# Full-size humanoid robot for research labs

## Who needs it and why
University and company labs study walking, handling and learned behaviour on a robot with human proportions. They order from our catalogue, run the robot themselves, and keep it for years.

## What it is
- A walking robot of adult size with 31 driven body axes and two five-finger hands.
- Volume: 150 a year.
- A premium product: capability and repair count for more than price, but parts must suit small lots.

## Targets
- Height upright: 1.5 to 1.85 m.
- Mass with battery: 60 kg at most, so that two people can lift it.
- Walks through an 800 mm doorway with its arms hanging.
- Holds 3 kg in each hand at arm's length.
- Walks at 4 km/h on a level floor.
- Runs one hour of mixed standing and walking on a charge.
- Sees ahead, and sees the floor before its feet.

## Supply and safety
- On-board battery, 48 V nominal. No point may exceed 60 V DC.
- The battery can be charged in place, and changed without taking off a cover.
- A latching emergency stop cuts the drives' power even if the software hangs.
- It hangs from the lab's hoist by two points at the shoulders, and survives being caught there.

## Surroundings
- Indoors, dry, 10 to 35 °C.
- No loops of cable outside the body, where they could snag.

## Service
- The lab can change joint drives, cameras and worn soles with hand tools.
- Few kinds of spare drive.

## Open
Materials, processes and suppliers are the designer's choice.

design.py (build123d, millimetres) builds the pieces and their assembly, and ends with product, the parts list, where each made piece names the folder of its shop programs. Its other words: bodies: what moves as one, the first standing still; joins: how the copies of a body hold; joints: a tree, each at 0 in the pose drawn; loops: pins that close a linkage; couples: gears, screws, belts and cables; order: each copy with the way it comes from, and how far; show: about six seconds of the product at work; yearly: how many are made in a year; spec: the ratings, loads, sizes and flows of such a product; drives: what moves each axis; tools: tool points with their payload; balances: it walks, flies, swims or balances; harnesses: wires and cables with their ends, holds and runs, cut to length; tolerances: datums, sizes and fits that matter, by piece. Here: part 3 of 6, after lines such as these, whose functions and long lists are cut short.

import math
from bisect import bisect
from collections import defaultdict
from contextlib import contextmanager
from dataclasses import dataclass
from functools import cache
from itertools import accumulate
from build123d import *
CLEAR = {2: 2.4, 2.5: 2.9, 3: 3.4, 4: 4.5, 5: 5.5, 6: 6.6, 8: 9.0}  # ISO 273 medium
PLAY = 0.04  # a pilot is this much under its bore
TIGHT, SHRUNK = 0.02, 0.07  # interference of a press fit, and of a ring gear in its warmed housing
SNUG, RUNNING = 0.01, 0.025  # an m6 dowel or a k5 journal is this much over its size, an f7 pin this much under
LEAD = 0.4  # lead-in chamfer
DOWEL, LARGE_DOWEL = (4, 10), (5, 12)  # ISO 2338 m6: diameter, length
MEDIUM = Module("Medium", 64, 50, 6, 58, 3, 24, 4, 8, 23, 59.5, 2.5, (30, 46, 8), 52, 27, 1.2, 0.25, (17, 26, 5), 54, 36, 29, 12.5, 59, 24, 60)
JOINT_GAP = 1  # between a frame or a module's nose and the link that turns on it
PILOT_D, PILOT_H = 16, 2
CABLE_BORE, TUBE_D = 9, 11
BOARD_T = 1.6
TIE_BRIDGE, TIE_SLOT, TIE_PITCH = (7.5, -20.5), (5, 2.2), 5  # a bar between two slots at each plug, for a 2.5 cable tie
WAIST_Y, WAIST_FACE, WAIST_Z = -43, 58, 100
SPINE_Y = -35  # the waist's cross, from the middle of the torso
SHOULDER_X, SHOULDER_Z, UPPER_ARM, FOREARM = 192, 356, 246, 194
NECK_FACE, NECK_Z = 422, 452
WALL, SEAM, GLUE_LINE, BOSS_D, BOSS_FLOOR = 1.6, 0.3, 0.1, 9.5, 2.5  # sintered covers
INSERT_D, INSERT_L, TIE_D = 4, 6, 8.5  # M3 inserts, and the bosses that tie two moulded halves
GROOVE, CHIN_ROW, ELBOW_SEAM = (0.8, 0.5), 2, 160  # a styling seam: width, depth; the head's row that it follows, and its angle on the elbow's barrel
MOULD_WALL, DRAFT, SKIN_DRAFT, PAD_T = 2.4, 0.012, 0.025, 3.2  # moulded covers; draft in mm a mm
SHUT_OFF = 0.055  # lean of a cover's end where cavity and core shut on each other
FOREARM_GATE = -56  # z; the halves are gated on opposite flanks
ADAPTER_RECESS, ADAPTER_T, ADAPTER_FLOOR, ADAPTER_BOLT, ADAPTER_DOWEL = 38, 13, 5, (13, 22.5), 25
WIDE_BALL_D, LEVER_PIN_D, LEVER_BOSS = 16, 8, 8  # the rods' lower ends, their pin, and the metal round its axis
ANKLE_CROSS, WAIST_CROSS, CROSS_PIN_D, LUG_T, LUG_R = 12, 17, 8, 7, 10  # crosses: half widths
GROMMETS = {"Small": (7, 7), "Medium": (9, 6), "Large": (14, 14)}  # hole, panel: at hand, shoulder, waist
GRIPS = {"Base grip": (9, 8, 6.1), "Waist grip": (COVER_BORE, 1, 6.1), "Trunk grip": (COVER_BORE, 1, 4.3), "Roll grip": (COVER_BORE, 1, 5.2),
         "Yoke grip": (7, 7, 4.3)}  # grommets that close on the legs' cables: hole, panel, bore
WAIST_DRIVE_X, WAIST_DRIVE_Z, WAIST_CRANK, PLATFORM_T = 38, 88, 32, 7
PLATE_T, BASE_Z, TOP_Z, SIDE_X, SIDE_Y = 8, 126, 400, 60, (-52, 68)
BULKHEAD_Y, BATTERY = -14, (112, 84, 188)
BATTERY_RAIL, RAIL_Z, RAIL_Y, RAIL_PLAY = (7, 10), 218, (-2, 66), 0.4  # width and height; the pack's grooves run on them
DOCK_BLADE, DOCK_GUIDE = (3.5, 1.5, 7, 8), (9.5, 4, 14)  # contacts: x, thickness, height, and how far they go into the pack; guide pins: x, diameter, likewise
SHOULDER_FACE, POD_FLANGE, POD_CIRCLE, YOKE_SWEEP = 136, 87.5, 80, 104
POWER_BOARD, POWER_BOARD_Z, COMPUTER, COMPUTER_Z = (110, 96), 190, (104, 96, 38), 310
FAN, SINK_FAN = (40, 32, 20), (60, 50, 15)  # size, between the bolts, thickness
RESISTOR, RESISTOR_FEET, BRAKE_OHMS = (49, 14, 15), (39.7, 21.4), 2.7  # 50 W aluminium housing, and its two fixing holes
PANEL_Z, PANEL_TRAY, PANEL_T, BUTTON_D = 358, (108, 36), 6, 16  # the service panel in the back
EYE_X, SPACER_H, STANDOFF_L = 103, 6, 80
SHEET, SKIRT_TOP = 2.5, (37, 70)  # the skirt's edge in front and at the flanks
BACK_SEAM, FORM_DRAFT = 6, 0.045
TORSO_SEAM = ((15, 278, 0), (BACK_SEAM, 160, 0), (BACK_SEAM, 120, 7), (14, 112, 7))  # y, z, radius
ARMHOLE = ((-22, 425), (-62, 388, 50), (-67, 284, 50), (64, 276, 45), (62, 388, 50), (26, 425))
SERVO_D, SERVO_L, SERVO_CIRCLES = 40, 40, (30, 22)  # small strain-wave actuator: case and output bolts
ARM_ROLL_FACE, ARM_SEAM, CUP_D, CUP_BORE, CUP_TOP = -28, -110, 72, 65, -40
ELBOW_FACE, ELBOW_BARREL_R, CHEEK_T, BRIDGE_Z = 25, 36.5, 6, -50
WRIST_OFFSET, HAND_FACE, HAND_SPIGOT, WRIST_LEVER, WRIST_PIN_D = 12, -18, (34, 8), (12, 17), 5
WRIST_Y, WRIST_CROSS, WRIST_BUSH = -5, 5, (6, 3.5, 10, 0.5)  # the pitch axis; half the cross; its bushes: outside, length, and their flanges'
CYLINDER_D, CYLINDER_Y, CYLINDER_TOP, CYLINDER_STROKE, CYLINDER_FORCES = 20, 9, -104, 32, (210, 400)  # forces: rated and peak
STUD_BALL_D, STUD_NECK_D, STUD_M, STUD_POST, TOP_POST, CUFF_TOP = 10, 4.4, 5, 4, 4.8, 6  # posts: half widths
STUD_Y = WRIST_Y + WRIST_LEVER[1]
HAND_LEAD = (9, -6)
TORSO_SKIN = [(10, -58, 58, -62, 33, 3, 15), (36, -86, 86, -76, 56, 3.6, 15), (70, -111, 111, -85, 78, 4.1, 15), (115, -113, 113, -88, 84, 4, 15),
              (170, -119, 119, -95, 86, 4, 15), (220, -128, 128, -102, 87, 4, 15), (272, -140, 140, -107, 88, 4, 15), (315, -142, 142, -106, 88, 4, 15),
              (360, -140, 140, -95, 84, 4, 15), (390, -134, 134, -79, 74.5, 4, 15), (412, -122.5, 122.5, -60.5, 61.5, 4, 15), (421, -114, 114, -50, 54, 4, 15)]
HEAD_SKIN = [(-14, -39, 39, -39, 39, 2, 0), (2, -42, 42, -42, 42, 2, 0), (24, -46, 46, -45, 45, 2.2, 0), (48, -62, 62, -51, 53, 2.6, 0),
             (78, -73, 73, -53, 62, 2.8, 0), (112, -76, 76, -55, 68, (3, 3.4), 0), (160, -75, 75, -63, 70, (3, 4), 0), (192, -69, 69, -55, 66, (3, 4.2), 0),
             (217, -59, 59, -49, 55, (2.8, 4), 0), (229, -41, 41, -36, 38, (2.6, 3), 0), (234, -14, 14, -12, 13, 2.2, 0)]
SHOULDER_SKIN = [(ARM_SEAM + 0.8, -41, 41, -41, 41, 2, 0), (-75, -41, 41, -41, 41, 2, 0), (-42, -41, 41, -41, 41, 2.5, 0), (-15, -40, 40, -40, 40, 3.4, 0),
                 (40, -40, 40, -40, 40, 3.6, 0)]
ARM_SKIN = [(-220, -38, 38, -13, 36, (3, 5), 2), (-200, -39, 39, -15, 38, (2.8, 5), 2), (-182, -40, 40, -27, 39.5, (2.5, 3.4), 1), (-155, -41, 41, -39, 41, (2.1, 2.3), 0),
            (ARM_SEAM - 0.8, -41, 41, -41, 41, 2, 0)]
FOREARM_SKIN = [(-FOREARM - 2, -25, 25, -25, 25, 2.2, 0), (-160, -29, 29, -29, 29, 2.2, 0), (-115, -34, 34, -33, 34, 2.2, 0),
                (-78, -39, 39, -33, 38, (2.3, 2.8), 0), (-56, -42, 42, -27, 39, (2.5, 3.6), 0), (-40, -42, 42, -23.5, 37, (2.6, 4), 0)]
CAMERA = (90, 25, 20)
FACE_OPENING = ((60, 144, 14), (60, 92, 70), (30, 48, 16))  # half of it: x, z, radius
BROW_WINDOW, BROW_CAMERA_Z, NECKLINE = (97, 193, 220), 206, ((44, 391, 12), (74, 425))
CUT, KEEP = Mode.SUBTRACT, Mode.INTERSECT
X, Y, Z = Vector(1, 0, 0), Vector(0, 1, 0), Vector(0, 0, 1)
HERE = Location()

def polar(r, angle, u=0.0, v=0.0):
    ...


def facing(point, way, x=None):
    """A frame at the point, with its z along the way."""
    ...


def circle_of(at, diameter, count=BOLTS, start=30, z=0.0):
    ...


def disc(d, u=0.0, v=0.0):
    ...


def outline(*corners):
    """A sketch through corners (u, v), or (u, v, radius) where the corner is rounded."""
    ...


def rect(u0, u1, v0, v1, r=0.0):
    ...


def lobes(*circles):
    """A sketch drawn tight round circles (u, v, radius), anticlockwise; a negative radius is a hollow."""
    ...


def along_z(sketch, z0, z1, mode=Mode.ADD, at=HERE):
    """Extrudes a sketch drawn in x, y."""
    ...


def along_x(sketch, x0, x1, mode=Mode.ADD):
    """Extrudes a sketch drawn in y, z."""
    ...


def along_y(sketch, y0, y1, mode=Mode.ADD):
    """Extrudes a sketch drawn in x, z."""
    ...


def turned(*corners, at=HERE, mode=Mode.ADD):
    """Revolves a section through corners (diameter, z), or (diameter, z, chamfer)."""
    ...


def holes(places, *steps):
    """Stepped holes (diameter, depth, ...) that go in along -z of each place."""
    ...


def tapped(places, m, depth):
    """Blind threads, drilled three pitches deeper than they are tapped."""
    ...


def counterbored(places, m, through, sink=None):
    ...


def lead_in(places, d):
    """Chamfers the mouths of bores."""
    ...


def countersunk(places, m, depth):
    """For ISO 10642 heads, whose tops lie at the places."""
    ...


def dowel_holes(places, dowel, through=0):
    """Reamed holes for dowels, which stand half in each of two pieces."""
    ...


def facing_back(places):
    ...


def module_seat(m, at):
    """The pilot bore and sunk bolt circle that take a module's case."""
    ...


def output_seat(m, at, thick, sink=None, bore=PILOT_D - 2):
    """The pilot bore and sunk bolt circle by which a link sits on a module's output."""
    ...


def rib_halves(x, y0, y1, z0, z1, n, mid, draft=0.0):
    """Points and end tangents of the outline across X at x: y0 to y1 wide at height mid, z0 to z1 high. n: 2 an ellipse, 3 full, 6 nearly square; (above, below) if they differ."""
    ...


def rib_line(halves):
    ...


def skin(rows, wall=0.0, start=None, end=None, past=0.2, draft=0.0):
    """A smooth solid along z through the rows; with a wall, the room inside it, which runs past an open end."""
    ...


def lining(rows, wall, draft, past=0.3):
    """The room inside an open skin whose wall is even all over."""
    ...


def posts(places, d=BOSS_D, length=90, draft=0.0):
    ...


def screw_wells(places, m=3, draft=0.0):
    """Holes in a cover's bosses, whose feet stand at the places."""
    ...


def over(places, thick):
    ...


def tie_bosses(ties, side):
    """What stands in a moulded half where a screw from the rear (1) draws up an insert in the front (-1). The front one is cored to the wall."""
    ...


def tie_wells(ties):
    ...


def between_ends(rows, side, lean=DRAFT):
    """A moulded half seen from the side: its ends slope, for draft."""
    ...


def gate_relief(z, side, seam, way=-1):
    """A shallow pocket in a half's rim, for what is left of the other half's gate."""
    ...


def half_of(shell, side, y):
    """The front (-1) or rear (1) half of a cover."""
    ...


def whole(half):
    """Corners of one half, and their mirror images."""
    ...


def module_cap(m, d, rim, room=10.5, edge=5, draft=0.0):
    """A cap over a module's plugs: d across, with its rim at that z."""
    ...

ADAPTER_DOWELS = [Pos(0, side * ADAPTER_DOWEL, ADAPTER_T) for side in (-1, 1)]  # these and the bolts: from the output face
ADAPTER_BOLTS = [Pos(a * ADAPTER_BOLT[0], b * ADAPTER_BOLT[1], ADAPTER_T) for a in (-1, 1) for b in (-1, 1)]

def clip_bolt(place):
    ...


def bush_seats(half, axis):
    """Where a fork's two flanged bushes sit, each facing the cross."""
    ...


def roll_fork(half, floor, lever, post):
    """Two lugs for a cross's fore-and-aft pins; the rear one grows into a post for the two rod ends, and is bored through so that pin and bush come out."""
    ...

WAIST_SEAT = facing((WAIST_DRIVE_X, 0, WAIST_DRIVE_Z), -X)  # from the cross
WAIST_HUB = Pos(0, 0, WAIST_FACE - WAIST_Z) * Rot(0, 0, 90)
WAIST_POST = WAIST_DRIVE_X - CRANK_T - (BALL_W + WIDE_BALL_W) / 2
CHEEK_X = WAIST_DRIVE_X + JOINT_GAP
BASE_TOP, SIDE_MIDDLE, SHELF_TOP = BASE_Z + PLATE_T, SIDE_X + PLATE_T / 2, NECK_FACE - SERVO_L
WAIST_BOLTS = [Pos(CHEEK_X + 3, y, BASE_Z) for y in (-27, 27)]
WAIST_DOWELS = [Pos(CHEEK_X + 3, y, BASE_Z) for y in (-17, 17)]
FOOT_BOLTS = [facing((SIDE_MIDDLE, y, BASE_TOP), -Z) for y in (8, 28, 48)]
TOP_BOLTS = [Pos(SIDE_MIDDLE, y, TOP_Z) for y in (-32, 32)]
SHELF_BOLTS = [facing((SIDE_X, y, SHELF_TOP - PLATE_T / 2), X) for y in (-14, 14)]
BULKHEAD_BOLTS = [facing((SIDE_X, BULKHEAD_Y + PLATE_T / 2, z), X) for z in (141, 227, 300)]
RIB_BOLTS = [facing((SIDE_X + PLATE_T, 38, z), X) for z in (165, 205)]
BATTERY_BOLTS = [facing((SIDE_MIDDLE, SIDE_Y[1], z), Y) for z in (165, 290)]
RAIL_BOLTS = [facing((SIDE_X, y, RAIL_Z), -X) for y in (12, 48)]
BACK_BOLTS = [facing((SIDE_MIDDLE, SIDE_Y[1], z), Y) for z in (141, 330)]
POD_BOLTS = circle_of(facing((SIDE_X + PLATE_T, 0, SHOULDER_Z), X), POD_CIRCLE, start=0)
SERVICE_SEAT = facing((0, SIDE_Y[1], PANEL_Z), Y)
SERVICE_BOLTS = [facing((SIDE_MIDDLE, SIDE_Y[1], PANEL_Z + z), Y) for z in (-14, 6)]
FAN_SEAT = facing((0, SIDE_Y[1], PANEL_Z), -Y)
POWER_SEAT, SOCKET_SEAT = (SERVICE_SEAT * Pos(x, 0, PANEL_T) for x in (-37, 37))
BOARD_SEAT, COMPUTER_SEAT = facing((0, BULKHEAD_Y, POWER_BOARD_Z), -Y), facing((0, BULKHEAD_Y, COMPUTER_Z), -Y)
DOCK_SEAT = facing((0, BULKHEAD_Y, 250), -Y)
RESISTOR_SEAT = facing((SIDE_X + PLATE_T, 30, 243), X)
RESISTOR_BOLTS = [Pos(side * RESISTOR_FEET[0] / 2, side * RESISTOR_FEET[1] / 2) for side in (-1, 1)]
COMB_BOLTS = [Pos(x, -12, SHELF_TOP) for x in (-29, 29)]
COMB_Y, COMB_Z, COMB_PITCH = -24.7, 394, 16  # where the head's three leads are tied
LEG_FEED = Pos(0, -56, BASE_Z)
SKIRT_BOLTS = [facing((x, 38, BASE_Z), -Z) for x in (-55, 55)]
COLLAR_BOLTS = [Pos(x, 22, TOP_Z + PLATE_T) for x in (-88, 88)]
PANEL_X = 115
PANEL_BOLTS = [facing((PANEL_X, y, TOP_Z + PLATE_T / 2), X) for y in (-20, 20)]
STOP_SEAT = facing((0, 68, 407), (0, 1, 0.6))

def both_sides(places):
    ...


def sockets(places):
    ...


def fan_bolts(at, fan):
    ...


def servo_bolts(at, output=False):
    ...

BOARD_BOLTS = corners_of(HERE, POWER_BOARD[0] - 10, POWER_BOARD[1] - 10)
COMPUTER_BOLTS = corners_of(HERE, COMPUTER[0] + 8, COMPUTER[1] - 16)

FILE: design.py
COMPUTER_PORTS = {name: facing((x, way * COMPUTER[1] / 2, rise), Y * way) for name, x, way, rise in (
    ("power", 32, -1, 22), ("link", -28, -1, 22), ("brow camera", COMB_PITCH, 1, 12), ("down camera", 0, 1, 12), ("dome", -COMB_PITCH, 1, 12))}
COMPUTER_PORTS["service"] = facing((28, 24, 0), -Z)
SINK_SEAT = Pos(0, 0, COMPUTER[2])
DOCK_BOLTS = [Pos(x, 0) for x in (-20, 20)]


def make_waist_platform():
    floor = WAIST_FACE + ADAPTER_T - WAIST_Z
    with BuildPart() as platform:
        along_z(lobes((0, 0, 34), *((x, WAIST_CRANK + LEVER_BOSS - 2, 2) for x in (WAIST_POST, -WAIST_POST))), floor, floor + PLATFORM_T)
        roll_fork(WAIST_CROSS, floor + PLATFORM_T, WAIST_CRANK, WAIST_POST)
        holes([Pos(0, 0, floor + PLATFORM_T)], PILOT_D, PLATFORM_T)
        counterbored([WAIST_HUB * bolt for bolt in over(ADAPTER_BOLTS, PLATFORM_T)], 5, PLATFORM_T, 4)
        dowel_holes([WAIST_HUB * dowel for dowel in facing_back(ADAPTER_DOWELS)], DOWEL, PLATFORM_T)
    return platform.part


def make_waist_cheek():
    """Carries one waist module, and cranks in to the cross."""
    lug, r = WAIST_CROSS + 1, MEDIUM.ring_r
    with BuildPart() as cheek:
        along_x(outline(*whole([(LUG_R, -LUG_R, 9.9), (LUG_R, 44, 12), (r, WAIST_DRIVE_Z - 20, 25), (r, BASE_Z)])), lug, CHEEK_X + 10)
        along_y(outline((lug, -12), (lug + LUG_T, -12), (lug + LUG_T, 13, 9), (CHEEK_X + 6, 30, 6), (CHEEK_X + 6, BASE_Z - 5), (CHEEK_X + 10, BASE_Z - 5),
                        (CHEEK_X + 10, BASE_Z), (CHEEK_X, BASE_Z), (CHEEK_X, 39, 9), (lug, 22, 6)), -r, r, KEEP)
        module_seat(MEDIUM, WAIST_SEAT)
        holes(bush_seats(WAIST_CROSS, X), CROSS_PIN_D + 2, LUG_T)
        tapped(WAIST_BOLTS, 4, 10)
        holes(WAIST_DOWELS, DOWEL[0], DOWEL[1] / 2 + 1)
    return cheek.part


def make_base_plate():
    with BuildPart() as plate:
        along_z(rect(-70, 70, -70, SIDE_Y[1], 6), BASE_Z, BASE_TOP)
        for x in (-19, 19):
            along_z(rect(x - 11, x + 11, SPINE_Y - 22, SPINE_Y + 18, 9), BASE_Z, BASE_TOP, CUT)
        holes(over([LEG_FEED], PLATE_T), GRIPS["Base grip"][0], PLATE_T)
        along_z(rect(-28, 28, 8, 58, 9), BASE_Z, BASE_TOP, CUT)
        counterbored(both_sides([Pos(0, SPINE_Y, PLATE_T) * bolt for bolt in WAIST_BOLTS]), 4, PLATE_T)
        dowel_holes(both_sides([Pos(0, SPINE_Y, PLATE_T) * dowel for dowel in WAIST_DOWELS]), DOWEL, PLATE_T)
        holes(both_sides([bolt * Pos(0, 0, PLATE_T) for bolt in FOOT_BOLTS]), CLEAR[4], PLATE_T)
        holes(SKIRT_BOLTS, 4, PLATE_T)
    return plate.part


def make_side_plate():
    """About its own middle plane: one piece serves both sides."""
    half, inward = PLATE_T / 2, Pos(-SIDE_MIDDLE, 0, 0)
    with BuildPart() as plate:
        along_x(outline((SIDE_Y[0], BASE_TOP), (SIDE_Y[1], BASE_TOP), (SIDE_Y[1], 375, 10), (48, TOP_Z), (SIDE_Y[0], TOP_Z, 6)), -half, half)
        for window in (rect(-27, 27, SHOULDER_Z - 30, SHOULDER_Z + 15, 12), disc(36, -28, 262), rect(8, 52, 264, 300, 9), rect(-42, -20, 150, 220, 9)):
            along_x(window, -half, half, CUT)
        tapped([inward * bolt for bolt in FOOT_BOLTS + TOP_BOLTS], 4, 10)
        tapped([inward * bolt for bolt in BATTERY_BOLTS + BACK_BOLTS + SERVICE_BOLTS], 3, 8)
        holes([inward * bolt * Pos(0, 0, PLATE_T) for bolt in SHELF_BOLTS + BULKHEAD_BOLTS], CLEAR[4], PLATE_T)
        holes([inward * bolt for bolt in RIB_BOLTS + RAIL_BOLTS + [RESISTOR_SEAT * foot for foot in RESISTOR_BOLTS]], 3, PLATE_T)
        holes([inward * bolt for bolt in POD_BOLTS], 4, PLATE_T)
    return plate.part


def make_bulkhead():
    with BuildPart() as plate:
        along_y(rect(-SIDE_X, SIDE_X, BASE_TOP + 1, 362), BULKHEAD_Y, BULKHEAD_Y + PLATE_T)
        for at, wide, high, r in ((BOARD_SEAT, 40, 34, 9), (COMPUTER_SEAT, 40, 32, 9), (DOCK_SEAT, 14, 6, 3.5)):
            along_z(rect(-wide, wide, -high, high, r), -PLATE_T, 0, CUT, at)
        holes([at * bolt for at, bolts in ((BOARD_SEAT, BOARD_BOLTS), (COMPUTER_SEAT, COMPUTER_BOLTS), (DOCK_SEAT, DOCK_BOLTS)) for bolt in bolts], 3, PLATE_T)
        tapped(both_sides(BULKHEAD_BOLTS), 4, 10)
    return plate.part


def make_neck_shelf():
    with BuildPart() as shelf:
        along_z(rect(-SIDE_X, SIDE_X, -22, 22), SHELF_TOP - PLATE_T, SHELF_TOP)
        holes([Pos(0, 0, SHELF_TOP)], PILOT_D, PLATE_T)
        holes(servo_bolts(Pos(0, 0, SHELF_TOP)), CLEAR[3], PLATE_T)
        tapped(both_sides(SHELF_BOLTS), 4, 10)
        holes(COMB_BOLTS, 3, PLATE_T)
    return shelf.part


def make_lead_comb():
    """Bridges the computer's USB plugs. Each of the head's leads is tied to a bar between two slots."""
    thick, leg = 3, COMB_PITCH + 8
    with BuildPart() as comb:
        with BuildSketch(Plane.XZ.offset(-COMB_Y)):
            add(outline(*whole([(leg, COMB_Z - 4, 2), (leg, SHELF_TOP), (leg + 10, SHELF_TOP), (leg + 4, COMB_Z + 4, 3)])))
            with Locations((0, COMB_Z)), GridLocations(COMB_PITCH, 0, 3, 1), GridLocations(TIE_PITCH, 0, 2, 1):
                SlotOverall(*TIE_SLOT, rotation=90, mode=CUT)
        extrude(amount=-thick)
        for x in (leg, -leg - 10):
            along_z(rect(x, x + 10, COMB_Y, -7), SHELF_TOP, SHELF_TOP + BOSS_FLOOR)
        holes(over(COMB_BOLTS, BOSS_FLOOR), CLEAR[3], BOSS_FLOOR)
    return comb.part


def make_top_plate():
    top = TOP_Z + PLATE_T
    with BuildPart() as plate:
        along_z(outline(*whole([(75, -46, 20), (PANEL_X, -30, 4), (PANEL_X, 30, 4), (75, 46, 20)])), TOP_Z, top)
        holes([Pos(0, 0, top)], 78, PLATE_T)
        holes(both_sides([bolt * Pos(0, 0, PLATE_T) for bolt in TOP_BOLTS]), CLEAR[4], PLATE_T)
        holes(both_sides([Pos(EYE_X, 0, top)]), 6, PLATE_T)
        holes(COLLAR_BOLTS, 3, PLATE_T)
        tapped(both_sides(PANEL_BOLTS), 3, 7)
    return plate.part


def module_cup(top, flange):
    """A turned cup whose floor takes a medium module."""
    turned((MEDIUM.nose_d, -JOINT_GAP, 0.2), (CUP_D, -JOINT_GAP, 1), *flange, (CUP_BORE, top, LEAD), (CUP_BORE, MEDIUM.seat), (MEDIUM.nose_d, MEDIUM.seat, LEAD))
    counterbored(circle_of(HERE, MEDIUM.mount_circle, z=-JOINT_GAP), MEDIUM.mount_m, MEDIUM.plate)


def make_shoulder_pod():
    foot = SIDE_X + PLATE_T - SHOULDER_FACE
    with BuildPart() as pod:
        module_cup(foot, [(CUP_D, foot + 5), (POD_FLANGE, foot + 5, LEAD), (POD_FLANGE, foot, LEAD)])
        holes(circle_of(HERE, POD_CIRCLE, start=0, z=foot + 5), CLEAR[4], 5)
    return pod.part


# ================================================================ supply and computer
def make_battery():
    wide, deep, high = BATTERY
    front = BULKHEAD_Y + PLATE_T + 0.5
    with BuildPart() as pack:
        along_y(rect(-wide / 2, wide / 2, BASE_TOP, BASE_TOP + high, 8), front, front + deep + 8)
        chamfer(pack.edges().group_by(Axis.Y)[-1], 3)
        along_y(rect(-35, 35, BASE_TOP + high - 45, BASE_TOP + high - 22, 8), front + deep - 10, front + deep + 8, CUT)  # grip
        along_y(rect(-8, 8, BASE_TOP + 20, BASE_TOP + 28.5, 2), front + deep, front + deep + 8, CUT)  # XT60 socket: it is charged in place
        for bolt in BATTERY_BOLTS:
            along_y(rect(-SIDE_MIDDLE - 6, SIDE_MIDDLE + 6, bolt.position.Z - 8, bolt.position.Z + 8, 3), SIDE_Y[1], SIDE_Y[1] + 4)
        holes([bolt * Pos(0, 0, 4) for bolt in both_sides(BATTERY_BOLTS)], CLEAR[3], 4)
        with BuildSketch(Plane.XZ.offset(-front)):
            with Locations((0, RAIL_Z)), GridLocations(2 * SIDE_X - BATTERY_RAIL[0], 0, 2, 1):
                Rectangle(*(size + 2 * RAIL_PLAY for size in BATTERY_RAIL))
        extrude(amount=front - SIDE_Y[1], mode=CUT)
        mouth = facing((0, front, DOCK_SEAT.position.Z), -Y)
        along_z(dock_blades(0.05), -DOCK_BLADE[3] - 1.5, 0, CUT, mouth)
        guides = [mouth * Pos(side * DOCK_GUIDE[0], 0) for side in (-1, 1)]
        holes(guides, DOCK_GUIDE[1] + 0.1, DOCK_GUIDE[2] + 1.5)
        lead_in(guides, DOCK_GUIDE[1] + 0.1)
    return pack.part


def make_battery_rail():
    """About the middle of its height; tapered at the back, where the pack comes on."""
    (wide, high), (front, back) = BATTERY_RAIL, RAIL_Y
    with BuildPart() as rail:
        along_z(outline((SIDE_X, front), (SIDE_X, back), (SIDE_X - wide + 2, back), (SIDE_X - wide, back - 8), (SIDE_X - wide, front)), -high / 2, high / 2)
        chamfer(rail.edges().filter_by(Axis.X).group_by(Axis.Y)[-1], 2)
        screw_wells([Pos(0, 0, -RAIL_Z) * bolt for bolt in RAIL_BOLTS])
    return rail.part


def dock_blades(grow=0.0):
    x, thick, high, _ = DOCK_BLADE
    with BuildSketch() as blades:
        with GridLocations(2 * x, 0, 2, 1):
            Rectangle(thick + grow, high + grow)
    return blades.sketch


def make_battery_dock():
    """Its insert floats in the flange. Two pointed pins centre it on the pack before the blades enter."""
    face, (x, d, reach) = -PLATE_T - 0.5, DOCK_GUIDE
    with BuildPart() as dock:
        along_z(rect(-25, 25, -7, 7, 3), 0, 3)
        along_z(rect(-13, 13, -5, 5, 3.5), -PLATE_T + 0.5, 10)
        along_z(dock_blades(), face - DOCK_BLADE[3], 0)
        for side in (-1, 1):
            turned((0, face - reach), (d, face - reach, 1.4), (d, 0), (0, 0), at=Pos(side * x, 0))
        holes([bolt * Pos(0, 0, 3) for bolt in DOCK_BOLTS], CLEAR[3], 3)
    return dock.part


def make_brake_resistor():
    """The side plate is its heat sink. Its two leads leave at the front."""
    long, wide, high = RESISTOR
    with BuildPart() as resistor:
        along_x(outline((-wide / 2, 0), (wide / 2, 0), (wide / 2, high, 5), (-wide / 2, high, 5)), -long / 2, long / 2)
        along_z(rect(-long / 2, long / 2, -14, 14, 1), 0, BOSS_FLOOR)
        holes(over(RESISTOR_BOLTS, BOSS_FLOOR), CLEAR[3], BOSS_FLOOR)
    return resistor.part


def make_power_board():
    with BuildPart() as board:
        Box(*POWER_BOARD, BOARD_T, align=(Align.CENTER, Align.CENTER, Align.MIN))
        holes([bolt * Pos(0, 0, BOARD_T) for bolt in BOARD_BOLTS], 3.2, BOARD_T)
    return board.part


def make_computer():
    wide, high, thick = COMPUTER
    with BuildPart() as computer:
        along_z(rect(-wide / 2 - 8, wide / 2 + 8, -high / 2, high / 2, 3), 0, 2)
        along_z(rect(-wide / 2, wide / 2, -high / 2, high / 2, 3), 2, thick)
        with BuildSketch(Plane.XY.offset(thick)):
            with GridLocations(0, 7, 1, 13):
                Rectangle(wide, 4)
        extrude(amount=-10, mode=CUT)
        add(posts(over(fan_bolts(SINK_SEAT, SINK_FAN), -10), 8, 10))
        holes(fan_bolts(SINK_SEAT, SINK_FAN), 3, 7)
        holes([bolt * Pos(0, 0, 2) for bolt in COMPUTER_BOLTS], CLEAR[3], 2)
        sockets(COMPUTER_PORTS.values())
    return computer.part


def make_fan(fan):
    size, _, thick = fan
    with BuildPart() as unit:
        along_z(rect(-size / 2, size / 2, -size / 2, size / 2, 3) - disc(size - 2), 0, thick)
        with BuildSketch(Plane.XY.offset(1)):
            Circle(size / 4 - 1)
            with PolarLocations(size / 4, 7):
                Rectangle(size / 2 - 1, 2.5)
        extrude(amount=thick - 2)
        holes(fan_bolts(Pos(0, 0, thick), fan), CLEAR[3], thick)
    return unit.part


def make_lifting_eye():
    with BuildPart() as eye:
        turned((0, -PLATE_T), (6, -PLATE_T, 0.6), (6, 0), (13, 0), (13, 18, 2), (0, 18))
        with Locations((0, 0, 26)):
            Torus(9, 2.8, rotation=(0, 90, 0))
    return eye.part


def make_standoff():
    with BuildPart() as standoff:
        with BuildSketch():
            RegularPolygon(3.5, 6, major_radius=False)
        extrude(amount=STANDOFF_L)
        turned((0, -6), (4, -6, 0.3), (4, 0), (0, 0))
        tapped([Pos(0, 0, STANDOFF_L)], 4, 7)
    return standoff.part


def make_stop_button():
    with BuildPart() as button:
        turned((0, -9), (BUTTON_D, -9), (BUTTON_D, 0), (20, 0), (20, 2), (12, 2), (12, 4), (24, 4), (24, 9, 2), (0, 9))
    return button.part


def make_power_button():
    with BuildPart() as button:
        turned((0, -BUTTON_D), (BUTTON_D, -BUTTON_D), (BUTTON_D, 0), (19, 0), (19, 2, 1), (12, 2), (12, 3, 0.5), (0, 3))
    return button.part


def make_service_socket():
    with BuildPart() as socket:
        turned((0, -BUTTON_D), (BUTTON_D, -BUTTON_D), (BUTTON_D, 0), (19, 0), (19, 2, 1), (0, 2))
        along_z(rect(-4.2, 4.2, -1.3, 1.3, 1.2), -4.5, 2, CUT)  # USB-C
    return socket.part


# ================================================================ torso covers
@cache
def torso_skin(wall=0.0, side=-1):
    """The back (1) is widest at its own edge, so that it comes off its tool."""
    rows = TORSO_SKIN if side < 0 else [(*row[:6], BACK_SEAM) for row in TORSO_SKIN]
    return lining(rows, wall, FORM_DRAFT) if wall else skin(rows, draft=FORM_DRAFT)


@cache
def torso_shell(side=-1):
    return torso_skin(0, side) - torso_skin(SHEET, side)


def armhole(grow):
    return offset(outline(*ARMHOLE), grow, kind=Kind.INTERSECTION, mode=Mode.PRIVATE)

def flank(side):
    """The chest (-1) or back (1) cover, seen from the side."""
    seam = [(y + side * 0.5, z, r) for y, z, r in TORSO_SEAM]
    return outline((120 * side, 0), (120 * side, 423), (seam[0][0], 423), *seam, (seam[-1][0], 0)) - armhole(0.4)


def breastplate(grow=0.0):
    """The chest and back covers, seen from the front."""
    ((neck_x, neck_z, neck_r), (strap_x, strap_z)), (low, high) = NECKLINE, SKIRT_TOP
    return outline(*whole([(72 + grow, low - grow, 25), (96 + grow, high - grow, 12), (160, high - grow), (160, strap_z),
                           (strap_x - grow, strap_z), (neck_x - grow, neck_z + grow, neck_r)]))


def battery_way():
    wide, _, high = BATTERY
    tabs = [rect(-SIDE_MIDDLE - 7.5, SIDE_MIDDLE + 7.5, bolt.position.Z - 9.5, bolt.position.Z + 9.5, 4) for bolt in BATTERY_BOLTS]
    return rect(-wide / 2 - 1, wide / 2 + 1, BASE_TOP - 1, BASE_TOP + high + 1, 9) + tabs


def panel_tray(grow=0.0):
    x, z = (size / 2 + grow for size in PANEL_TRAY)
    return rect(-x, x, PANEL_Z - z, PANEL_Z + z, 8 + grow)


def back_openings():
    """For the battery, the screws and the service panel."""
    with BuildSketch() as openings:
        add(battery_way())
        with Locations([(bolt.position.X, bolt.position.Z) for bolt in both_sides(BACK_BOLTS)]):
            Circle(4)
        add(panel_tray(0.6))
    return openings.sketch


def make_chest_cover():
    with BuildPart() as cover:
        add(torso_shell())
        along_y(breastplate(), -120, 120, KEEP)
        along_x(flank(-1), -150, 150, KEEP)
    return cover.part


def make_back_cover():
    with BuildPart() as cover:
        add(torso_shell(1))
        along_y(breastplate() - back_openings(), -120, 120, KEEP)
        along_x(flank(1), -150, 150, KEEP)
        outside = cover.faces().sort_by(SortBy.AREA)[-1]
        seams = outside.edges().filter_by_position(Axis.Y, 0, TORSO_SEAM[0][0])
        chamfer(seams + outside.inner_wires().sort_by(SortBy.LENGTH)[-1].edges(), 0.4)  # deburred along the seams and round the battery
    return cover.part


def make_battery_bezel():
    """Bonded into the back cover, and screwed to the side plates."""
    with BuildPart() as bezel:
        along_y(rect(-75, 75, BASE_Z + 3, 336, 8) - battery_way(), SIDE_Y[1], 120)
        add(torso_skin(SHEET + 0.1, 1), mode=KEEP)
        screw_wells(both_sides(BACK_BOLTS))
    return bezel.part


def make_service_panel():
    """Stays on the frame when the back comes off. Its fan draws the air from the skirt's two inlets past the boards and the computer."""
    with BuildPart() as panel:
        along_y(panel_tray() - panel_tray(-WALL), SIDE_Y[1], 120)
        add(torso_skin(0, 1), mode=KEEP)
        along_z(rect(-SIDE_MIDDLE - 5, SIDE_MIDDLE + 5, -FAN[0] / 2 - 1, FAN[0] / 2 + 1, 3), 0, BOSS_FLOOR, at=SERVICE_SEAT)
        along_y(panel_tray(2), SIDE_Y[1], SIDE_Y[1] + PANEL_T)
        with BuildSketch(Plane(SERVICE_SEAT)):
            with GridLocations(7, 0, 5, 1):
                Rectangle(5.4, PANEL_TRAY[1] - 6)
            Circle(FAN[0] / 2 - 1.5, mode=KEEP)
        extrude(amount=PANEL_T, mode=CUT)
        holes([POWER_SEAT, SOCKET_SEAT], BUTTON_D + SEAM, PANEL_T)
        holes(fan_bolts(FAN_SEAT, FAN), INSERT_D, INSERT_L)
        holes(over(both_sides(SERVICE_BOLTS), BOSS_FLOOR), CLEAR[3], BOSS_FLOOR)
    return panel.part


def make_chest_rib():
    """Bonded into the chest cover, and screwed to the side plate."""
    x = SIDE_X + PLATE_T
    with BuildPart() as rib:
        along_x(outline((46, 157, 4), (46, 213, 4), (-50, 222), (-120, 250), (-120, 135), (-50, 150)), x, x + 4)
        along_x(rect(-120, -80, 145, 228), x - 10, x + 4)
        along_x(rect(-46, 22, 168, 202, 9), x, x + 4, CUT)
        holes([bolt * Pos(0, 0, 4) for bolt in RIB_BOLTS], CLEAR[3], 4)
        add(torso_skin(SHEET + 0.1), mode=KEEP)
    return rib.part


def make_waist_skirt():
    """Closes the torso below, with an oval air inlet in the flank. The robot is lifted by its eyes, not by this."""
    oval, bolts = facing((89, -14, 40.5), (1, -0.15, -1.05), Vector(0.35, 1, 0.2)), over(SKIRT_BOLTS[1:], STANDOFF_L)
    recess = lambda t: loft([oval * Pos(0, 0, z) * rect(-a - t, a + t, -b - t, b + t, b + t - 0.1) for z, a, b in ((-9 - t, 24, 6), (8 - t, 40, 16))], mode=Mode.PRIVATE)
    with BuildPart() as skirt:
        add(torso_skin())
        add(torso_skin(WALL), mode=CUT)
        along_y(rect(GLUE_LINE / 2, 150, TORSO_SKIN[0][0] + 1, SKIRT_TOP[1] - 1) - breastplate(0.6), -120, 120, KEEP)  # two bonded halves
        along_y(outline(*whole([(62, 0), (42, 32, 20)])), 22, 120, CUT)  # clears the pelvis when the torso leans back
        add([boss & torso_skin(1) for boss in posts(bolts, 11) + [recess(WALL)]])
        add(recess(0), mode=CUT)
        along_z(rect(-22, 22, -4.5, 4.5, 4.4), -12, -8, CUT, oval)
        screw_wells(bolts, 4)
    return skirt.part


def make_collar():
    """The deck between the shoulders, which fills the neckline and rises round the neck."""
    top, x0, x1, y0, y1, n, mid = TORSO_SKIN[-1]
    rise = [(top + 1, -84, 84, -48.5, 52, 2.6, 0), (top + 8, -58, 58, -46.5, 48, 2.2, 0), (top + 16.5, -45.5, 45.5, -45.5, 45.5, 2, 0)]
    deck = Face(rib_line(rib_halves(0, x0, x1, y0 + 0.5, y1 - 0.5, n, mid, FORM_DRAFT)))
    with BuildPart() as collar:
        add(torso_skin())
        add(torso_skin(WALL), mode=CUT)
        along_z(deck, top - 1, top + 1)
        along_y(rect(-90, 90, 380, top + 2) - breastplate(0.6), -120, 120, KEEP)
        along_z(deck, top + SEAM, top + 2.5)
        add(skin(rise))
        add(posts(COLLAR_BOLTS, length=top + 1 - TOP_Z - PLATE_T))
        holes([Pos(0, 0, NECK_Z)], 86, 40)
        holes(both_sides([Pos(EYE_X, 0, NECK_Z)]), 14, 40)
        along_z(disc(22), -5, 0, at=STOP_SEAT)
        holes([STOP_SEAT], BUTTON_D, 9)
        along_y(rect(-17, 17, 405, 408.5, 1.7), -80, -50, CUT)  # vent
        screw_wells(COLLAR_BOLTS)
    return collar.part


def make_shoulder_panel():
    """Fills the armhole, and is dished where the shoulder's yoke sweeps."""
    dish = lambda grow: along_x(disc(YOKE_SWEEP + 2 * grow, 0, SHOULDER_Z), SHOULDER_FACE - 2 - grow, 150, Mode.PRIVATE)
    with BuildPart() as panel:
        add(torso_skin() - dish(0))
        add(torso_skin(WALL) - dish(WALL) - posts(PANEL_BOLTS), mode=CUT)
        along_x(armhole(-0.4), EYE_X, 150, KEEP)
        along_x(disc(CUP_D + 0.6, 0, SHOULDER_Z), EYE_X, 150, CUT)
        screw_wells(PANEL_BOLTS)
    return panel.part


# ================================================================ neck and head, about the pitch axis
NECK_SERVO = facing((SERVO_L / 2, 0, 0), X, -Z)
SERVO_PORTS = [facing((x, SERVO_D / 2 + 3.5, -18), -Z) for x in (-6.5, 6.5)]
HEAD_BLOCK, HEAD_SEAM, STAY_T = 9, 6, 6
STAY_BOLTS = [facing((x, HEAD_BLOCK, 31), Y) for x in (-12, 12)]
HEAD_BOLTS = [facing((side * x, HEAD_BLOCK + STAY_T, z), Y) for side in (-1, 1) for x, z in ((24, 31), (55, 60))]
HEAD_JOINTS = [facing((x, HEAD_SEAM, z), Y) for x, z in ((-60, 176), (60, 176), (0, 222))]
BROW_CAMERA, DOWN_CAMERA = facing((0, -17, BROW_CAMERA_Z), -Y), facing((0, -27, 170), (0, -1, -1.2))
CAMERA_LEAD = facing((32, -10.2, 0), -Z)
CAMERA_BOLTS = [facing((x, 0, 0), -Z) for x in (-22.5, 22.5)]
DOME_SEAT = facing((0, HEAD_SEAM, FACE_OPENING[0][1]), -Z)
DOME_D, DOME_BODY, DOME_FLAT = 36, 18, 14
DOME_BOLTS = [facing((x, -DOME_FLAT, -13), -Y) for x in (-6.5, 6.5)]


def make_servo_case():
    """The output face is z = 0."""
    with BuildPart() as case:
        turned((CABLE_BORE, -SERVO_L - 1.5), (PILOT_D - PLAY, -SERVO_L - 1.5, 0.3), (PILOT_D - PLAY, -SERVO_L), (SERVO_D, -SERVO_L, 0.5), (SERVO_D, -1, 0.5),
               (30.1, -1), (30.1, -8), (CABLE_BORE, -8))
        holes(servo_bolts(facing((0, 0, -SERVO_L), -Z)), 3, 7)
        along_z(rect(-12.5, 12.5, 15.2, 26.6, 1), -18, -8)
        sockets(SERVO_PORTS)
    return case.part


def make_servo_output():
    with BuildPart() as output:
        turned((CABLE_BORE, -7.95), (30, -7.95), (30, 0, 0.3), (PILOT_D - PLAY, 0), (PILOT_D - PLAY, 1.5, 0.3), (CABLE_BORE, 1.5, 1))
        holes(servo_bolts(HERE, True), 3, 7)
    return output.part


def servo_seat(at, thick, output=False):
    """Pilot and bolts in a plate that lies from z = 0 to thick."""
    holes([at * Pos(0, 0, thick)], PILOT_D, thick)
    holes(servo_bolts(at * Pos(0, 0, thick), output), CLEAR[3], thick)


def make_neck_bracket():
    floor, back = NECK_FACE - NECK_Z, -SERVO_L / 2
    with BuildPart() as bracket:
        along_z(outline((back - 4, -16), (16, -16, 15), (16, 16, 15), (back - 4, 16)), floor, floor + 4)
        along_x(outline((-16, floor), (16, floor), (16, 16, 6), (-16, 16, 6)), back - 4, back)
        servo_seat(Pos(0, 0, floor), 4, True)
        servo_seat(facing((back, 0, 0), -X), 4)
    return bracket.part


def make_head_bracket():
    face = SERVO_L / 2
    with BuildPart() as bracket:
        along_x(outline(*whole([(16, -16, 15), (16, 10, 12), (HEAD_BLOCK, 25), (HEAD_BLOCK, 37)])), face, face + 4)
        along_x(rect(-HEAD_BLOCK, HEAD_BLOCK, 25, 37), -face, face)
        servo_seat(NECK_SERVO, 4, True)
        tapped(STAY_BOLTS, 4, 8)
    return bracket.part


def make_head_stay():
    """Reaches up into both sides of the ring, so that four screws well apart carry the head."""
    with BuildPart() as stay:
        along_y(outline(*whole([(38, 25, 12), (63, 62, 4), (54, 68, 4), (33, 37, 9)])), HEAD_BLOCK, HEAD_BLOCK + STAY_T)
        holes(over(STAY_BOLTS, STAY_T), CLEAR[4], STAY_T)
        holes(HEAD_BOLTS, 3, STAY_T)
    return stay.part


def face_tunnel(grow=0.0):
    """The opening through the head, flared toward the face and the back."""
    def mouth(y, wider, higher, lower):
        (x0, z0, r0), (x1, z1, r1), (x2, z2, r2) = FACE_OPENING
        half = [(x0 + wider + grow, z0 + higher + grow, r0 + grow), (x1 + wider + grow, z1 - lower / 2 - grow / 3, r1), (x2 + grow / 2, z2 - lower - grow, r2 + grow)]
        return Plane.XZ.offset(-y) * outline(*whole(half))
    return loft([mouth(-75, 10, 22, 26), mouth(-25, 0, 0, 0), mouth(28, 0, 0, 0), mouth(80, 8, 8, 12)], ruled=True, mode=Mode.PRIVATE)


def camera_face(grow=0.0):
    x, y = CAMERA[0] / 2 + grow, CAMERA[1] / 2 + grow
    return rect(-x, x, -y, y, 12)


def brow_window(grow=0.0):
    wide, low, high = BROW_WINDOW
    return outline(*whole([(wide / 2 + 2 + grow, low - grow, 4), (wide / 2 - 4 + grow, high + grow, 9)]))


@cache
def head_shell():
    with BuildPart() as shell:
        room = skin(HEAD_SKIN, WALL) & along_z(disc(300), -20, HEAD_SKIN[-1][0] - WALL, Mode.PRIVATE)
        shelves = [along_z(rect(-90, 90, -8, 8), -3, 0, Mode.PRIVATE, at) for at in (BROW_CAMERA, DOWN_CAMERA)]
        pillars = posts([joint * Pos(0, 0, -16) for joint in HEAD_JOINTS], 9, 100) + [along_y(rect(x - 14, x + 14, z - 1.5, z + 14), -10, 5, Mode.PRIVATE)
                                                                                     for x, z in ((-74, 176), (74, 176), (0, 226))]
        bolts = HEAD_BOLTS + [DOME_SEAT * bolt for bolt in DOME_BOLTS]
        add(skin(HEAD_SKIN))
        add(room - face_tunnel(WALL) - posts(bolts) - shelves - pillars - along_y(brow_window(WALL), -80, -35, Mode.PRIVATE), mode=CUT)
        add(face_tunnel(), mode=CUT)
        (chin, x0, x1, y0, y1, n, mid), (wide, deep) = HEAD_SKIN[CHIN_ROW], GROOVE
        along_z(disc(200) - Face(rib_line(rib_halves(0, x0 + deep, x1 - deep, y0 + deep, y1 - deep, n, mid))), chin - wide, chin, CUT)
        along_y(brow_window(), -80, -25, CUT)
        along_z(camera_face(SEAM), 0, 50, CUT, DOWN_CAMERA)
        holes([DOME_SEAT], DOME_D + 2 * SEAM, 4)
        screw_wells(bolts + HEAD_JOINTS)
        holes(HEAD_JOINTS, INSERT_D, INSERT_L + 2)
        holes([at * bolt * Pos(0, 0, 3) for at in (BROW_CAMERA, DOWN_CAMERA) for bolt in CAMERA_BOLTS], CLEAR[3], 3)
    return shell.part


def make_head_shell(side):
    return half_of(head_shell(), side, HEAD_SEAM - side * SEAM / 2)


def make_brow_window():
    with BuildPart() as window:
        along_z(brow_window(-0.3), 0, 3)
    return window.part


def make_depth_camera():
    with BuildPart() as camera:
        along_z(camera_face(), 0, CAMERA[2])
        holes([Pos(x, 0, CAMERA[2]) for x in (-32, -15, 8, 32)], 9, 0.6)
        holes(CAMERA_BOLTS, 3, 4)
    return camera.part


def make_sensor_dome():
    """Two screws from the back of the head draw its flat against the rear shell, which sets its heading."""
    with BuildPart() as dome:
        turned((0, -DOME_BODY), (DOME_D, -DOME_BODY), (DOME_D, SEAM), (46, SEAM), (46, 7, 2), (0, 7))
        with Locations((0, 0, 7)):
            Sphere(DOME_D / 2, arc_size1=0, align=(Align.CENTER, Align.CENTER, Align.MIN))
        along_z(rect(-DOME_D, DOME_D, -DOME_D, -DOME_FLAT), -DOME_BODY, -4, CUT)
        holes(DOME_BOLTS, 3, 7)
    return dome.part


# ================================================================ shoulder and upper arm, about the shoulder's centre
YOKE_FACE = SHOULDER_FACE - SHOULDER_X
YOKE_SEAT = facing((YOKE_FACE, 0, 0), X)
ARM_ROLL = facing((0, ARM_ROLL_FACE, 0), -Y)
ARM_YAW = facing((0, 0, ARM_SEAM), -Z)
ELBOW_DRIVE = facing((ELBOW_FACE, 0, -UPPER_ARM), X, -Y)
YOKE_CHEEK = ARM_ROLL_FACE - 2.5 - CHEEK_T, ARM_ROLL_FACE - 2.5
YOKE_CABLE_X = YOKE_FACE + 13
YOKE_CAP_BOLTS = [facing((YOKE_FACE + 22, YOKE_CHEEK[0], z), -Y) for z in (-12, 12)]
ARM_WEB, ARM_WEB_Y = (18, ELBOW_FACE + 4), 6
ARM_BOSSES = [facing((ARM_WEB[1], ARM_WEB_Y + y, z), X) for y in (-7.5, 7.5) for z in (-135, -185)]
ARM_CLIP = facing((ARM_WEB[0], 2, -165), -X, Z)


def round_the_arm(r, z, angles):
    return [facing((*polar(r, angle), z), (*polar(1, angle), 0), Z) for angle in angles]


CUP_ANGLES, CUP_BOLT_Z = (45, 135, 225, 315), CUP_TOP - 5.5
SHOULDER_COVER_Z = (-46, -88)


def yoke_cheek(grow=0.0):
    return lobes((0, 0, 29 + grow), (-35, 36, -20 + grow), (YOKE_FACE + 3, 15, 3 + grow), (YOKE_FACE + 3, -15, 3 + grow), (-35, -36, -20 + grow))


def make_shoulder_yoke():
    """From the pitch module's output round to the roll module's, in front."""
    with BuildPart() as yoke:
        along_x(outline((YOKE_CHEEK[0], -19), (19, -19, 18.9), (19, 19, 18.9), (YOKE_CHEEK[0], 19)), YOKE_FACE, YOKE_FACE + 7)
        along_y(yoke_cheek(), *YOKE_CHEEK)
        along_y(disc(38), YOKE_CHEEK[1], ARM_ROLL_FACE)
        output_seat(MEDIUM, YOKE_SEAT, 7)
        output_seat(MEDIUM, ARM_ROLL, ARM_ROLL_FACE - YOKE_CHEEK[0])
        along_y(disc(GROMMETS["Medium"][0], YOKE_CABLE_X, 0), *YOKE_CHEEK, CUT)
        holes(YOKE_CAP_BOLTS, 3, CHEEK_T)
    return yoke.part


def make_yoke_cap():
    front = YOKE_CHEEK[0]
    with BuildPart() as cap:
        along_y(yoke_cheek(), front - 9, front)
        fillet(cap.edges().group_by(Axis.Y)[0], 2.5)
        add(along_y(yoke_cheek(-2), front - 7.2, front, Mode.PRIVATE) - posts(YOKE_CAP_BOLTS, 11), mode=CUT)
        screw_wells(YOKE_CAP_BOLTS)
    return cap.part


def make_shoulder_bracket():
    ring = ARM_ROLL_FACE + JOINT_GAP, ARM_ROLL_FACE - MEDIUM.seat
    with BuildPart() as bracket:
        along_z(disc(CUP_BORE - PLAY), CUP_TOP - 10, CUP_TOP)
        along_z(outline(*whole([(24, -17, 9), (24, 25, 22)])), CUP_TOP - 10, CUP_TOP, CUT)
        with BuildSketch(Plane.XZ.offset(-ring[1])) as shape:
            Circle(MEDIUM.ring_r)
            Rectangle(36, -CUP_TOP, align=(Align.CENTER, Align.MAX))
            fillet([v for v in shape.vertices() if CUP_TOP + 1 < v.Y < -9], 9)
        extrude(amount=MEDIUM.plate)
        module_seat(MEDIUM, ARM_ROLL)
        holes(round_the_arm(CUP_BORE / 2, CUP_BOLT_Z, CUP_ANGLES), 4, 10)
    return bracket.part


def make_arm_cup():
    top, inward = ARM_SEAM - CUP_TOP, ARM_YAW.inverse()
    with BuildPart() as cup:
        module_cup(top, [(CUP_D, top, LEAD)])
        countersunk([inward * place for place in round_the_arm(CUP_D / 2, CUP_BOLT_Z, CUP_ANGLES)], 4, 5)
        holes([inward * place for z in SHOULDER_COVER_Z for place in round_the_arm(CUP_D / 2, z, (90, 270))], 3, 5)
    return cup.part


def shoulder_cover_screws(side):
    return [place for z in SHOULDER_COVER_Z for place in round_the_arm(40.8, z, [90 * side])]


@cache
def shoulder_shell():
    """Flat in front, where the yoke sweeps over it."""
    face, end = YOKE_CHEEK[1] + 0.8, (40, "z")
    swept = lambda grow: outline((-60, 60), (-60, -36 - grow), (-30, -31 - grow), (22 + grow / 2, -31 - grow, 30), (60, 30 - 2 * grow), (60, 60))
    feet = [place for z in SHOULDER_COVER_Z for place in round_the_arm(CUP_D / 2, z, (90, 270))]
    with BuildPart() as shell:
        add(skin(SHOULDER_SKIN, end=end))
        along_y(swept(0), -60, face, CUT)
        add(skin(SHOULDER_SKIN, WALL, end=end) - along_y(swept(2), -60, face + 2, Mode.PRIVATE) - posts(feet), mode=CUT)
        along_y(disc(41) + (rect(-20, 20, -39, 0, 7) - rect(-2.5, 2.5, -40, -30)), -60, 0, CUT)  # open under the yoke, but for a tab
        countersunk(shoulder_cover_screws(-1) + shoulder_cover_screws(1), 3, 6)
    return shell.part


def make_shoulder_cover(side):
    return half_of(shoulder_shell(), side, 3)


def make_arm_frame():
    ring, under = ELBOW_FACE - JOINT_GAP, ARM_SEAM - 8
    with BuildPart() as frame:
        with BuildSketch(Plane.YZ.offset(ARM_WEB[0])) as shape:
            with Locations((0, -UPPER_ARM)):
                Circle(MEDIUM.ring_r)
            with Locations((ARM_WEB_Y, -UPPER_ARM)):
                Rectangle(24, UPPER_ARM + under, align=(Align.CENTER, Align.MIN))
            fillet([v for v in shape.vertices() if 9 - UPPER_ARM < v.Y < under - 1], 9)
        extrude(amount=ARM_WEB[1] - ARM_WEB[0])
        along_x(rect(-40, 40, -UPPER_ARM - 40, -UPPER_ARM + 54), ring, ARM_WEB[1], CUT)
        along_z(outline((-21, -21, 20), (14, -21, 10), (ARM_WEB[1], ARM_WEB_Y - 12), (ARM_WEB[1], ARM_WEB_Y + 12), (14, 21, 10), (-21, 21, 20)), under, ARM_SEAM)
        output_seat(MEDIUM, ARM_YAW, 8, sink=0)
        module_seat(MEDIUM, ELBOW_DRIVE)
        tapped(ARM_BOSSES + [clip_bolt(ARM_CLIP)], 3, 7)
    return frame.part


@cache
def arm_shell():
    """Ends in the barrel over the elbow's module."""
    barrel, half = lambda r: disc(2 * r, 0, -UPPER_ARM), ELBOW_FACE - JOINT_GAP
    with BuildPart() as shell:
        add(skin(ARM_SKIN))
        along_x(barrel(ELBOW_BARREL_R), -half, half)
        add(skin(ARM_SKIN, WALL) - posts(ARM_BOSSES) - along_z(disc(100), -UPPER_ARM, ARM_SKIN[0][0] + WALL, Mode.PRIVATE), mode=CUT)
        along_x(barrel(ELBOW_BARREL_R - 2), -half, half, CUT)
        along_x(barrel(ELBOW_BARREL_R - 1), -50, -half, CUT)
        along_x(lobes((0, -UPPER_ARM, 35), (*polar(70, 140, 0, -UPPER_ARM), 24)), half, 50, CUT)
        along_x(Pos(0, -UPPER_ARM) * Rot(0, 0, ELBOW_SEAM) * rect(ELBOW_BARREL_R - GROOVE[1], ELBOW_BARREL_R + 1, 0, GROOVE[0]), -half, half, CUT)
        screw_wells(ARM_BOSSES)
    return shell.part


def make_arm_cover(side):
    return half_of(arm_shell(), side, ARM_WEB_Y)


def make_inner_elbow_cap():
    with BuildPart() as cap:
        add(module_cap(MEDIUM, 68, -2 * ELBOW_FACE + JOINT_GAP - SEAM, room=11, edge=7))
        along_y(rect(-19, 19, MEDIUM.z("back") - 7, 0), -40, -22, CUT)
    return cap.part


# ================================================================ forearm and wrist, about the elbow's axis
FORK_FACE = ELBOW_FACE + CHEEK_T
FORK_SEAT = facing((ELBOW_FACE, 0, 0), X, Z)
TWIST_SERVO = facing((0, 0, BRIDGE_Z - SERVO_L), -Z, Y)
CYLINDER_PORTS = [facing((0, CYLINDER_D / 2 + 3, z), Z * way) for z, way in ((26, -1), (39, 1))]
FORK_CAP_BOLTS = [facing((FORK_FACE, y, -24), X) for y in (-11, 11)]
FOREARM_BOSSES = [facing((x, 22, BRIDGE_Z + 3), Y) for x in (-18, 18)]
FOREARM_TIES = [facing((x, SEAM / 2, -96), Y) for x in (-27, 27)]


def fork_cheek(grow=0.0, low=BRIDGE_Z):
    return lobes((0, 0, 27 + grow), (-13, low + 3, 3 + grow), (18, low + 3, 3 + grow))


def make_elbow_fork():
    with BuildPart() as fork:
        along_x(fork_cheek(0, BRIDGE_Z + 3), ELBOW_FACE, FORK_FACE)
        along_z(outline((-24, -16, 6), (FORK_FACE, -16), (FORK_FACE, 22), (-24, 22, 2)), BRIDGE_Z, BRIDGE_Z + 6)
        output_seat(MEDIUM, FORK_SEAT, CHEEK_T, sink=3)
        holes([Pos(0, 0, BRIDGE_Z + 6)], PILOT_D, 6)
        counterbored(servo_bolts(Pos(0, 0, BRIDGE_Z + 6)), 3, 6)
        along_z(rect(-30, 0, -4, 4), BRIDGE_Z, BRIDGE_Z + 6, CUT)  # cable way
        holes(FORK_CAP_BOLTS, 3, CHEEK_T)
        tapped(FOREARM_BOSSES, 3, 6)
    return fork.part


def make_outer_elbow_cap():
    low = FOREARM_SKIN[-1][0] - 2 + SEAM
    with BuildPart() as cap:
        along_x(fork_cheek(0, low), FORK_FACE, FORK_FACE + 10)
        fillet(cap.edges().group_by(Axis.X)[-1], 2.5)
        add(along_x(fork_cheek(-2, low), FORK_FACE, FORK_FACE + 8, Mode.PRIVATE) - posts(FORK_CAP_BOLTS, 11), mode=CUT)
        along_x(rect(-5, 5, low, low + 4), FORK_FACE, FORK_FACE + 7, CUT)
        screw_wells(FORK_CAP_BOLTS)
    return cap.part


def forearm_room(side):
    bosses = posts(FOREARM_BOSSES, TIE_D, draft=DRAFT) + tie_bosses(FOREARM_TIES, side)
    return skin(FOREARM_SKIN, WALL, draft=SKIN_DRAFT) - bosses + gate_relief(FOREARM_GATE, side, 0, side)


def front_forearm_core():
    """It ends with the cover's edges, so that the mould's parting follows them."""
    return forearm_room(-1) & along_x(between_ends(FOREARM_SKIN, -1, SHUT_OFF), -100, 100, Mode.PRIVATE)


def make_forearm_cover(side):
    """The front (-1) half is screwed to the rear (1) one, and comes off for the plugs of wrist and hand."""
    heel = outline((7, -FOREARM - 1), (40, -FOREARM - 1), (40, 30 - FOREARM), (9, 11 - FOREARM, 8))  # the hand bends back into it
    with BuildPart() as cover:
        add(skin(FOREARM_SKIN, draft=SKIN_DRAFT))
        along_x(between_ends(FOREARM_SKIN, side, SHUT_OFF if side < 0 else DRAFT) - heel, -50, 50, KEEP)
        add(forearm_room(side), mode=CUT)
        screw_wells(FOREARM_BOSSES, draft=DRAFT)
        tie_wells(FOREARM_TIES)
    return cover.part


def make_wrist_frame():
    top, y, half = BRIDGE_Z - SERVO_L, WRIST_Y, 17
    with BuildPart() as frame:
        along_z(disc(36) & rect(-20, 20, -half, half), top - 4, top)  # flush with the web, which leaves no corner for a small cutter
        along_x(outline((-half, top - 4), (-20, 30 - FOREARM, 30), (y - 4.5, -FOREARM - 5, 4), (y + 5, -FOREARM - 5, 4.5), (y + 5, 3 - FOREARM, 4), (y - 2.5, 10 - FOREARM, 6),
                        (-8, CYLINDER_TOP - 7, 6), (half, CYLINDER_TOP - 6, 4), (half, top - 4)), -STUD_POST, STUD_POST)
        along_x(disc(STUD_M + 4, CYLINDER_Y, CYLINDER_TOP), -TOP_POST, TOP_POST)
        along_x(rect(-11, 3, top - 12, top - 4, 3.5), -STUD_POST, STUD_POST, CUT)  # cable way
        servo_seat(TWIST_SERVO, 4, True)
        holes([facing((TOP_POST, CYLINDER_Y, CYLINDER_TOP), X)], STUD_M, 2 * TOP_POST)
        holes([facing((STUD_POST, y, -FOREARM), X)], WRIST_BUSH[0], 2 * STUD_POST)  # for the pitch pin's bush
    return frame.part


def make_wrist_cross():
    """Its fork reaches forward to the pitch axis, which lengthens the cylinders' lever."""
    front, back, low = -WRIST_Y - WRIST_CROSS, WRIST_CROSS - WRIST_Y, -WRIST_OFFSET - 5
    with BuildPart() as cross:
        along_x(outline((front, low), (back, low), (back, -6, 4), (3, 5, 4.9), (-5, 5, 4.9), (-5, -3, 4), (front, -6.2, 1.6)), -7, 7)
        along_y(outline(*whole([(5, low, 4.5), (7, -7), (7, 6)])), -5, back, KEEP)
        along_y(rect(-STUD_POST - 0.1, STUD_POST + 0.1, -7.5, 9, 1.6), -5, back, CUT)
        holes([facing((7, 0, 0), X), facing((0, back, -WRIST_OFFSET), Y)], WRIST_PIN_D - SNUG, 14)
    return cross.part


def make_wrist_bush():
    (outside, length, flange_d, flange_t), bore = WRIST_BUSH, WRIST_PIN_D + PLAY
    with BuildPart() as bush:
        turned((bore, -length), (outside + TIGHT, -length, 0.2), (outside + TIGHT, 0), (flange_d, 0), (flange_d, flange_t - PLAY), (bore, flange_t - PLAY))
    return bush.part


HAND_BOLTS = round_the_arm(HAND_SPIGOT[0] / 2 + 3, HAND_SPIGOT[1] / 2, (0, 90, 180, 270))


def make_hand_plate():
    """About the deviation axis; its horn carries the two ball studs."""
    top, y, lug = HAND_FACE + HAND_SPIGOT[1], STUD_Y, WRIST_CROSS + WRIST_BUSH[3]
    with BuildPart() as plate:
        along_z(disc(HAND_SPIGOT[0] - PLAY), HAND_FACE, top)
        along_x(rect(-lug - WRIST_BUSH[1], -lug, top, 4.8), -4.5, 4.5)
        along_x(rect(lug, y, top, 4.8), -7.5, 7.5)
        along_x(outline((lug, 0), (y, 0), (y + 4.5, WRIST_OFFSET - 3, 4), (y + 4.5, WRIST_OFFSET + 4.5, 4), (y - 4.5, WRIST_OFFSET + 4.5, 4), (lug, 4.8)), -STUD_POST, STUD_POST)
        along_y(disc(WRIST_BUSH[0]), -20, 20, CUT)
        holes([facing((STUD_POST, y, WRIST_OFFSET), X)], STUD_M, 2 * STUD_POST)
        holes(both_sides([facing((*HAND_LEAD, HAND_FACE), -Z)]), GROMMETS["Small"][0], HAND_SPIGOT[1], 10, 1)
        tapped([Pos(0, 0, HAND_FACE) * bolt for bolt in HAND_BOLTS], 3, 9)
    return plate.part
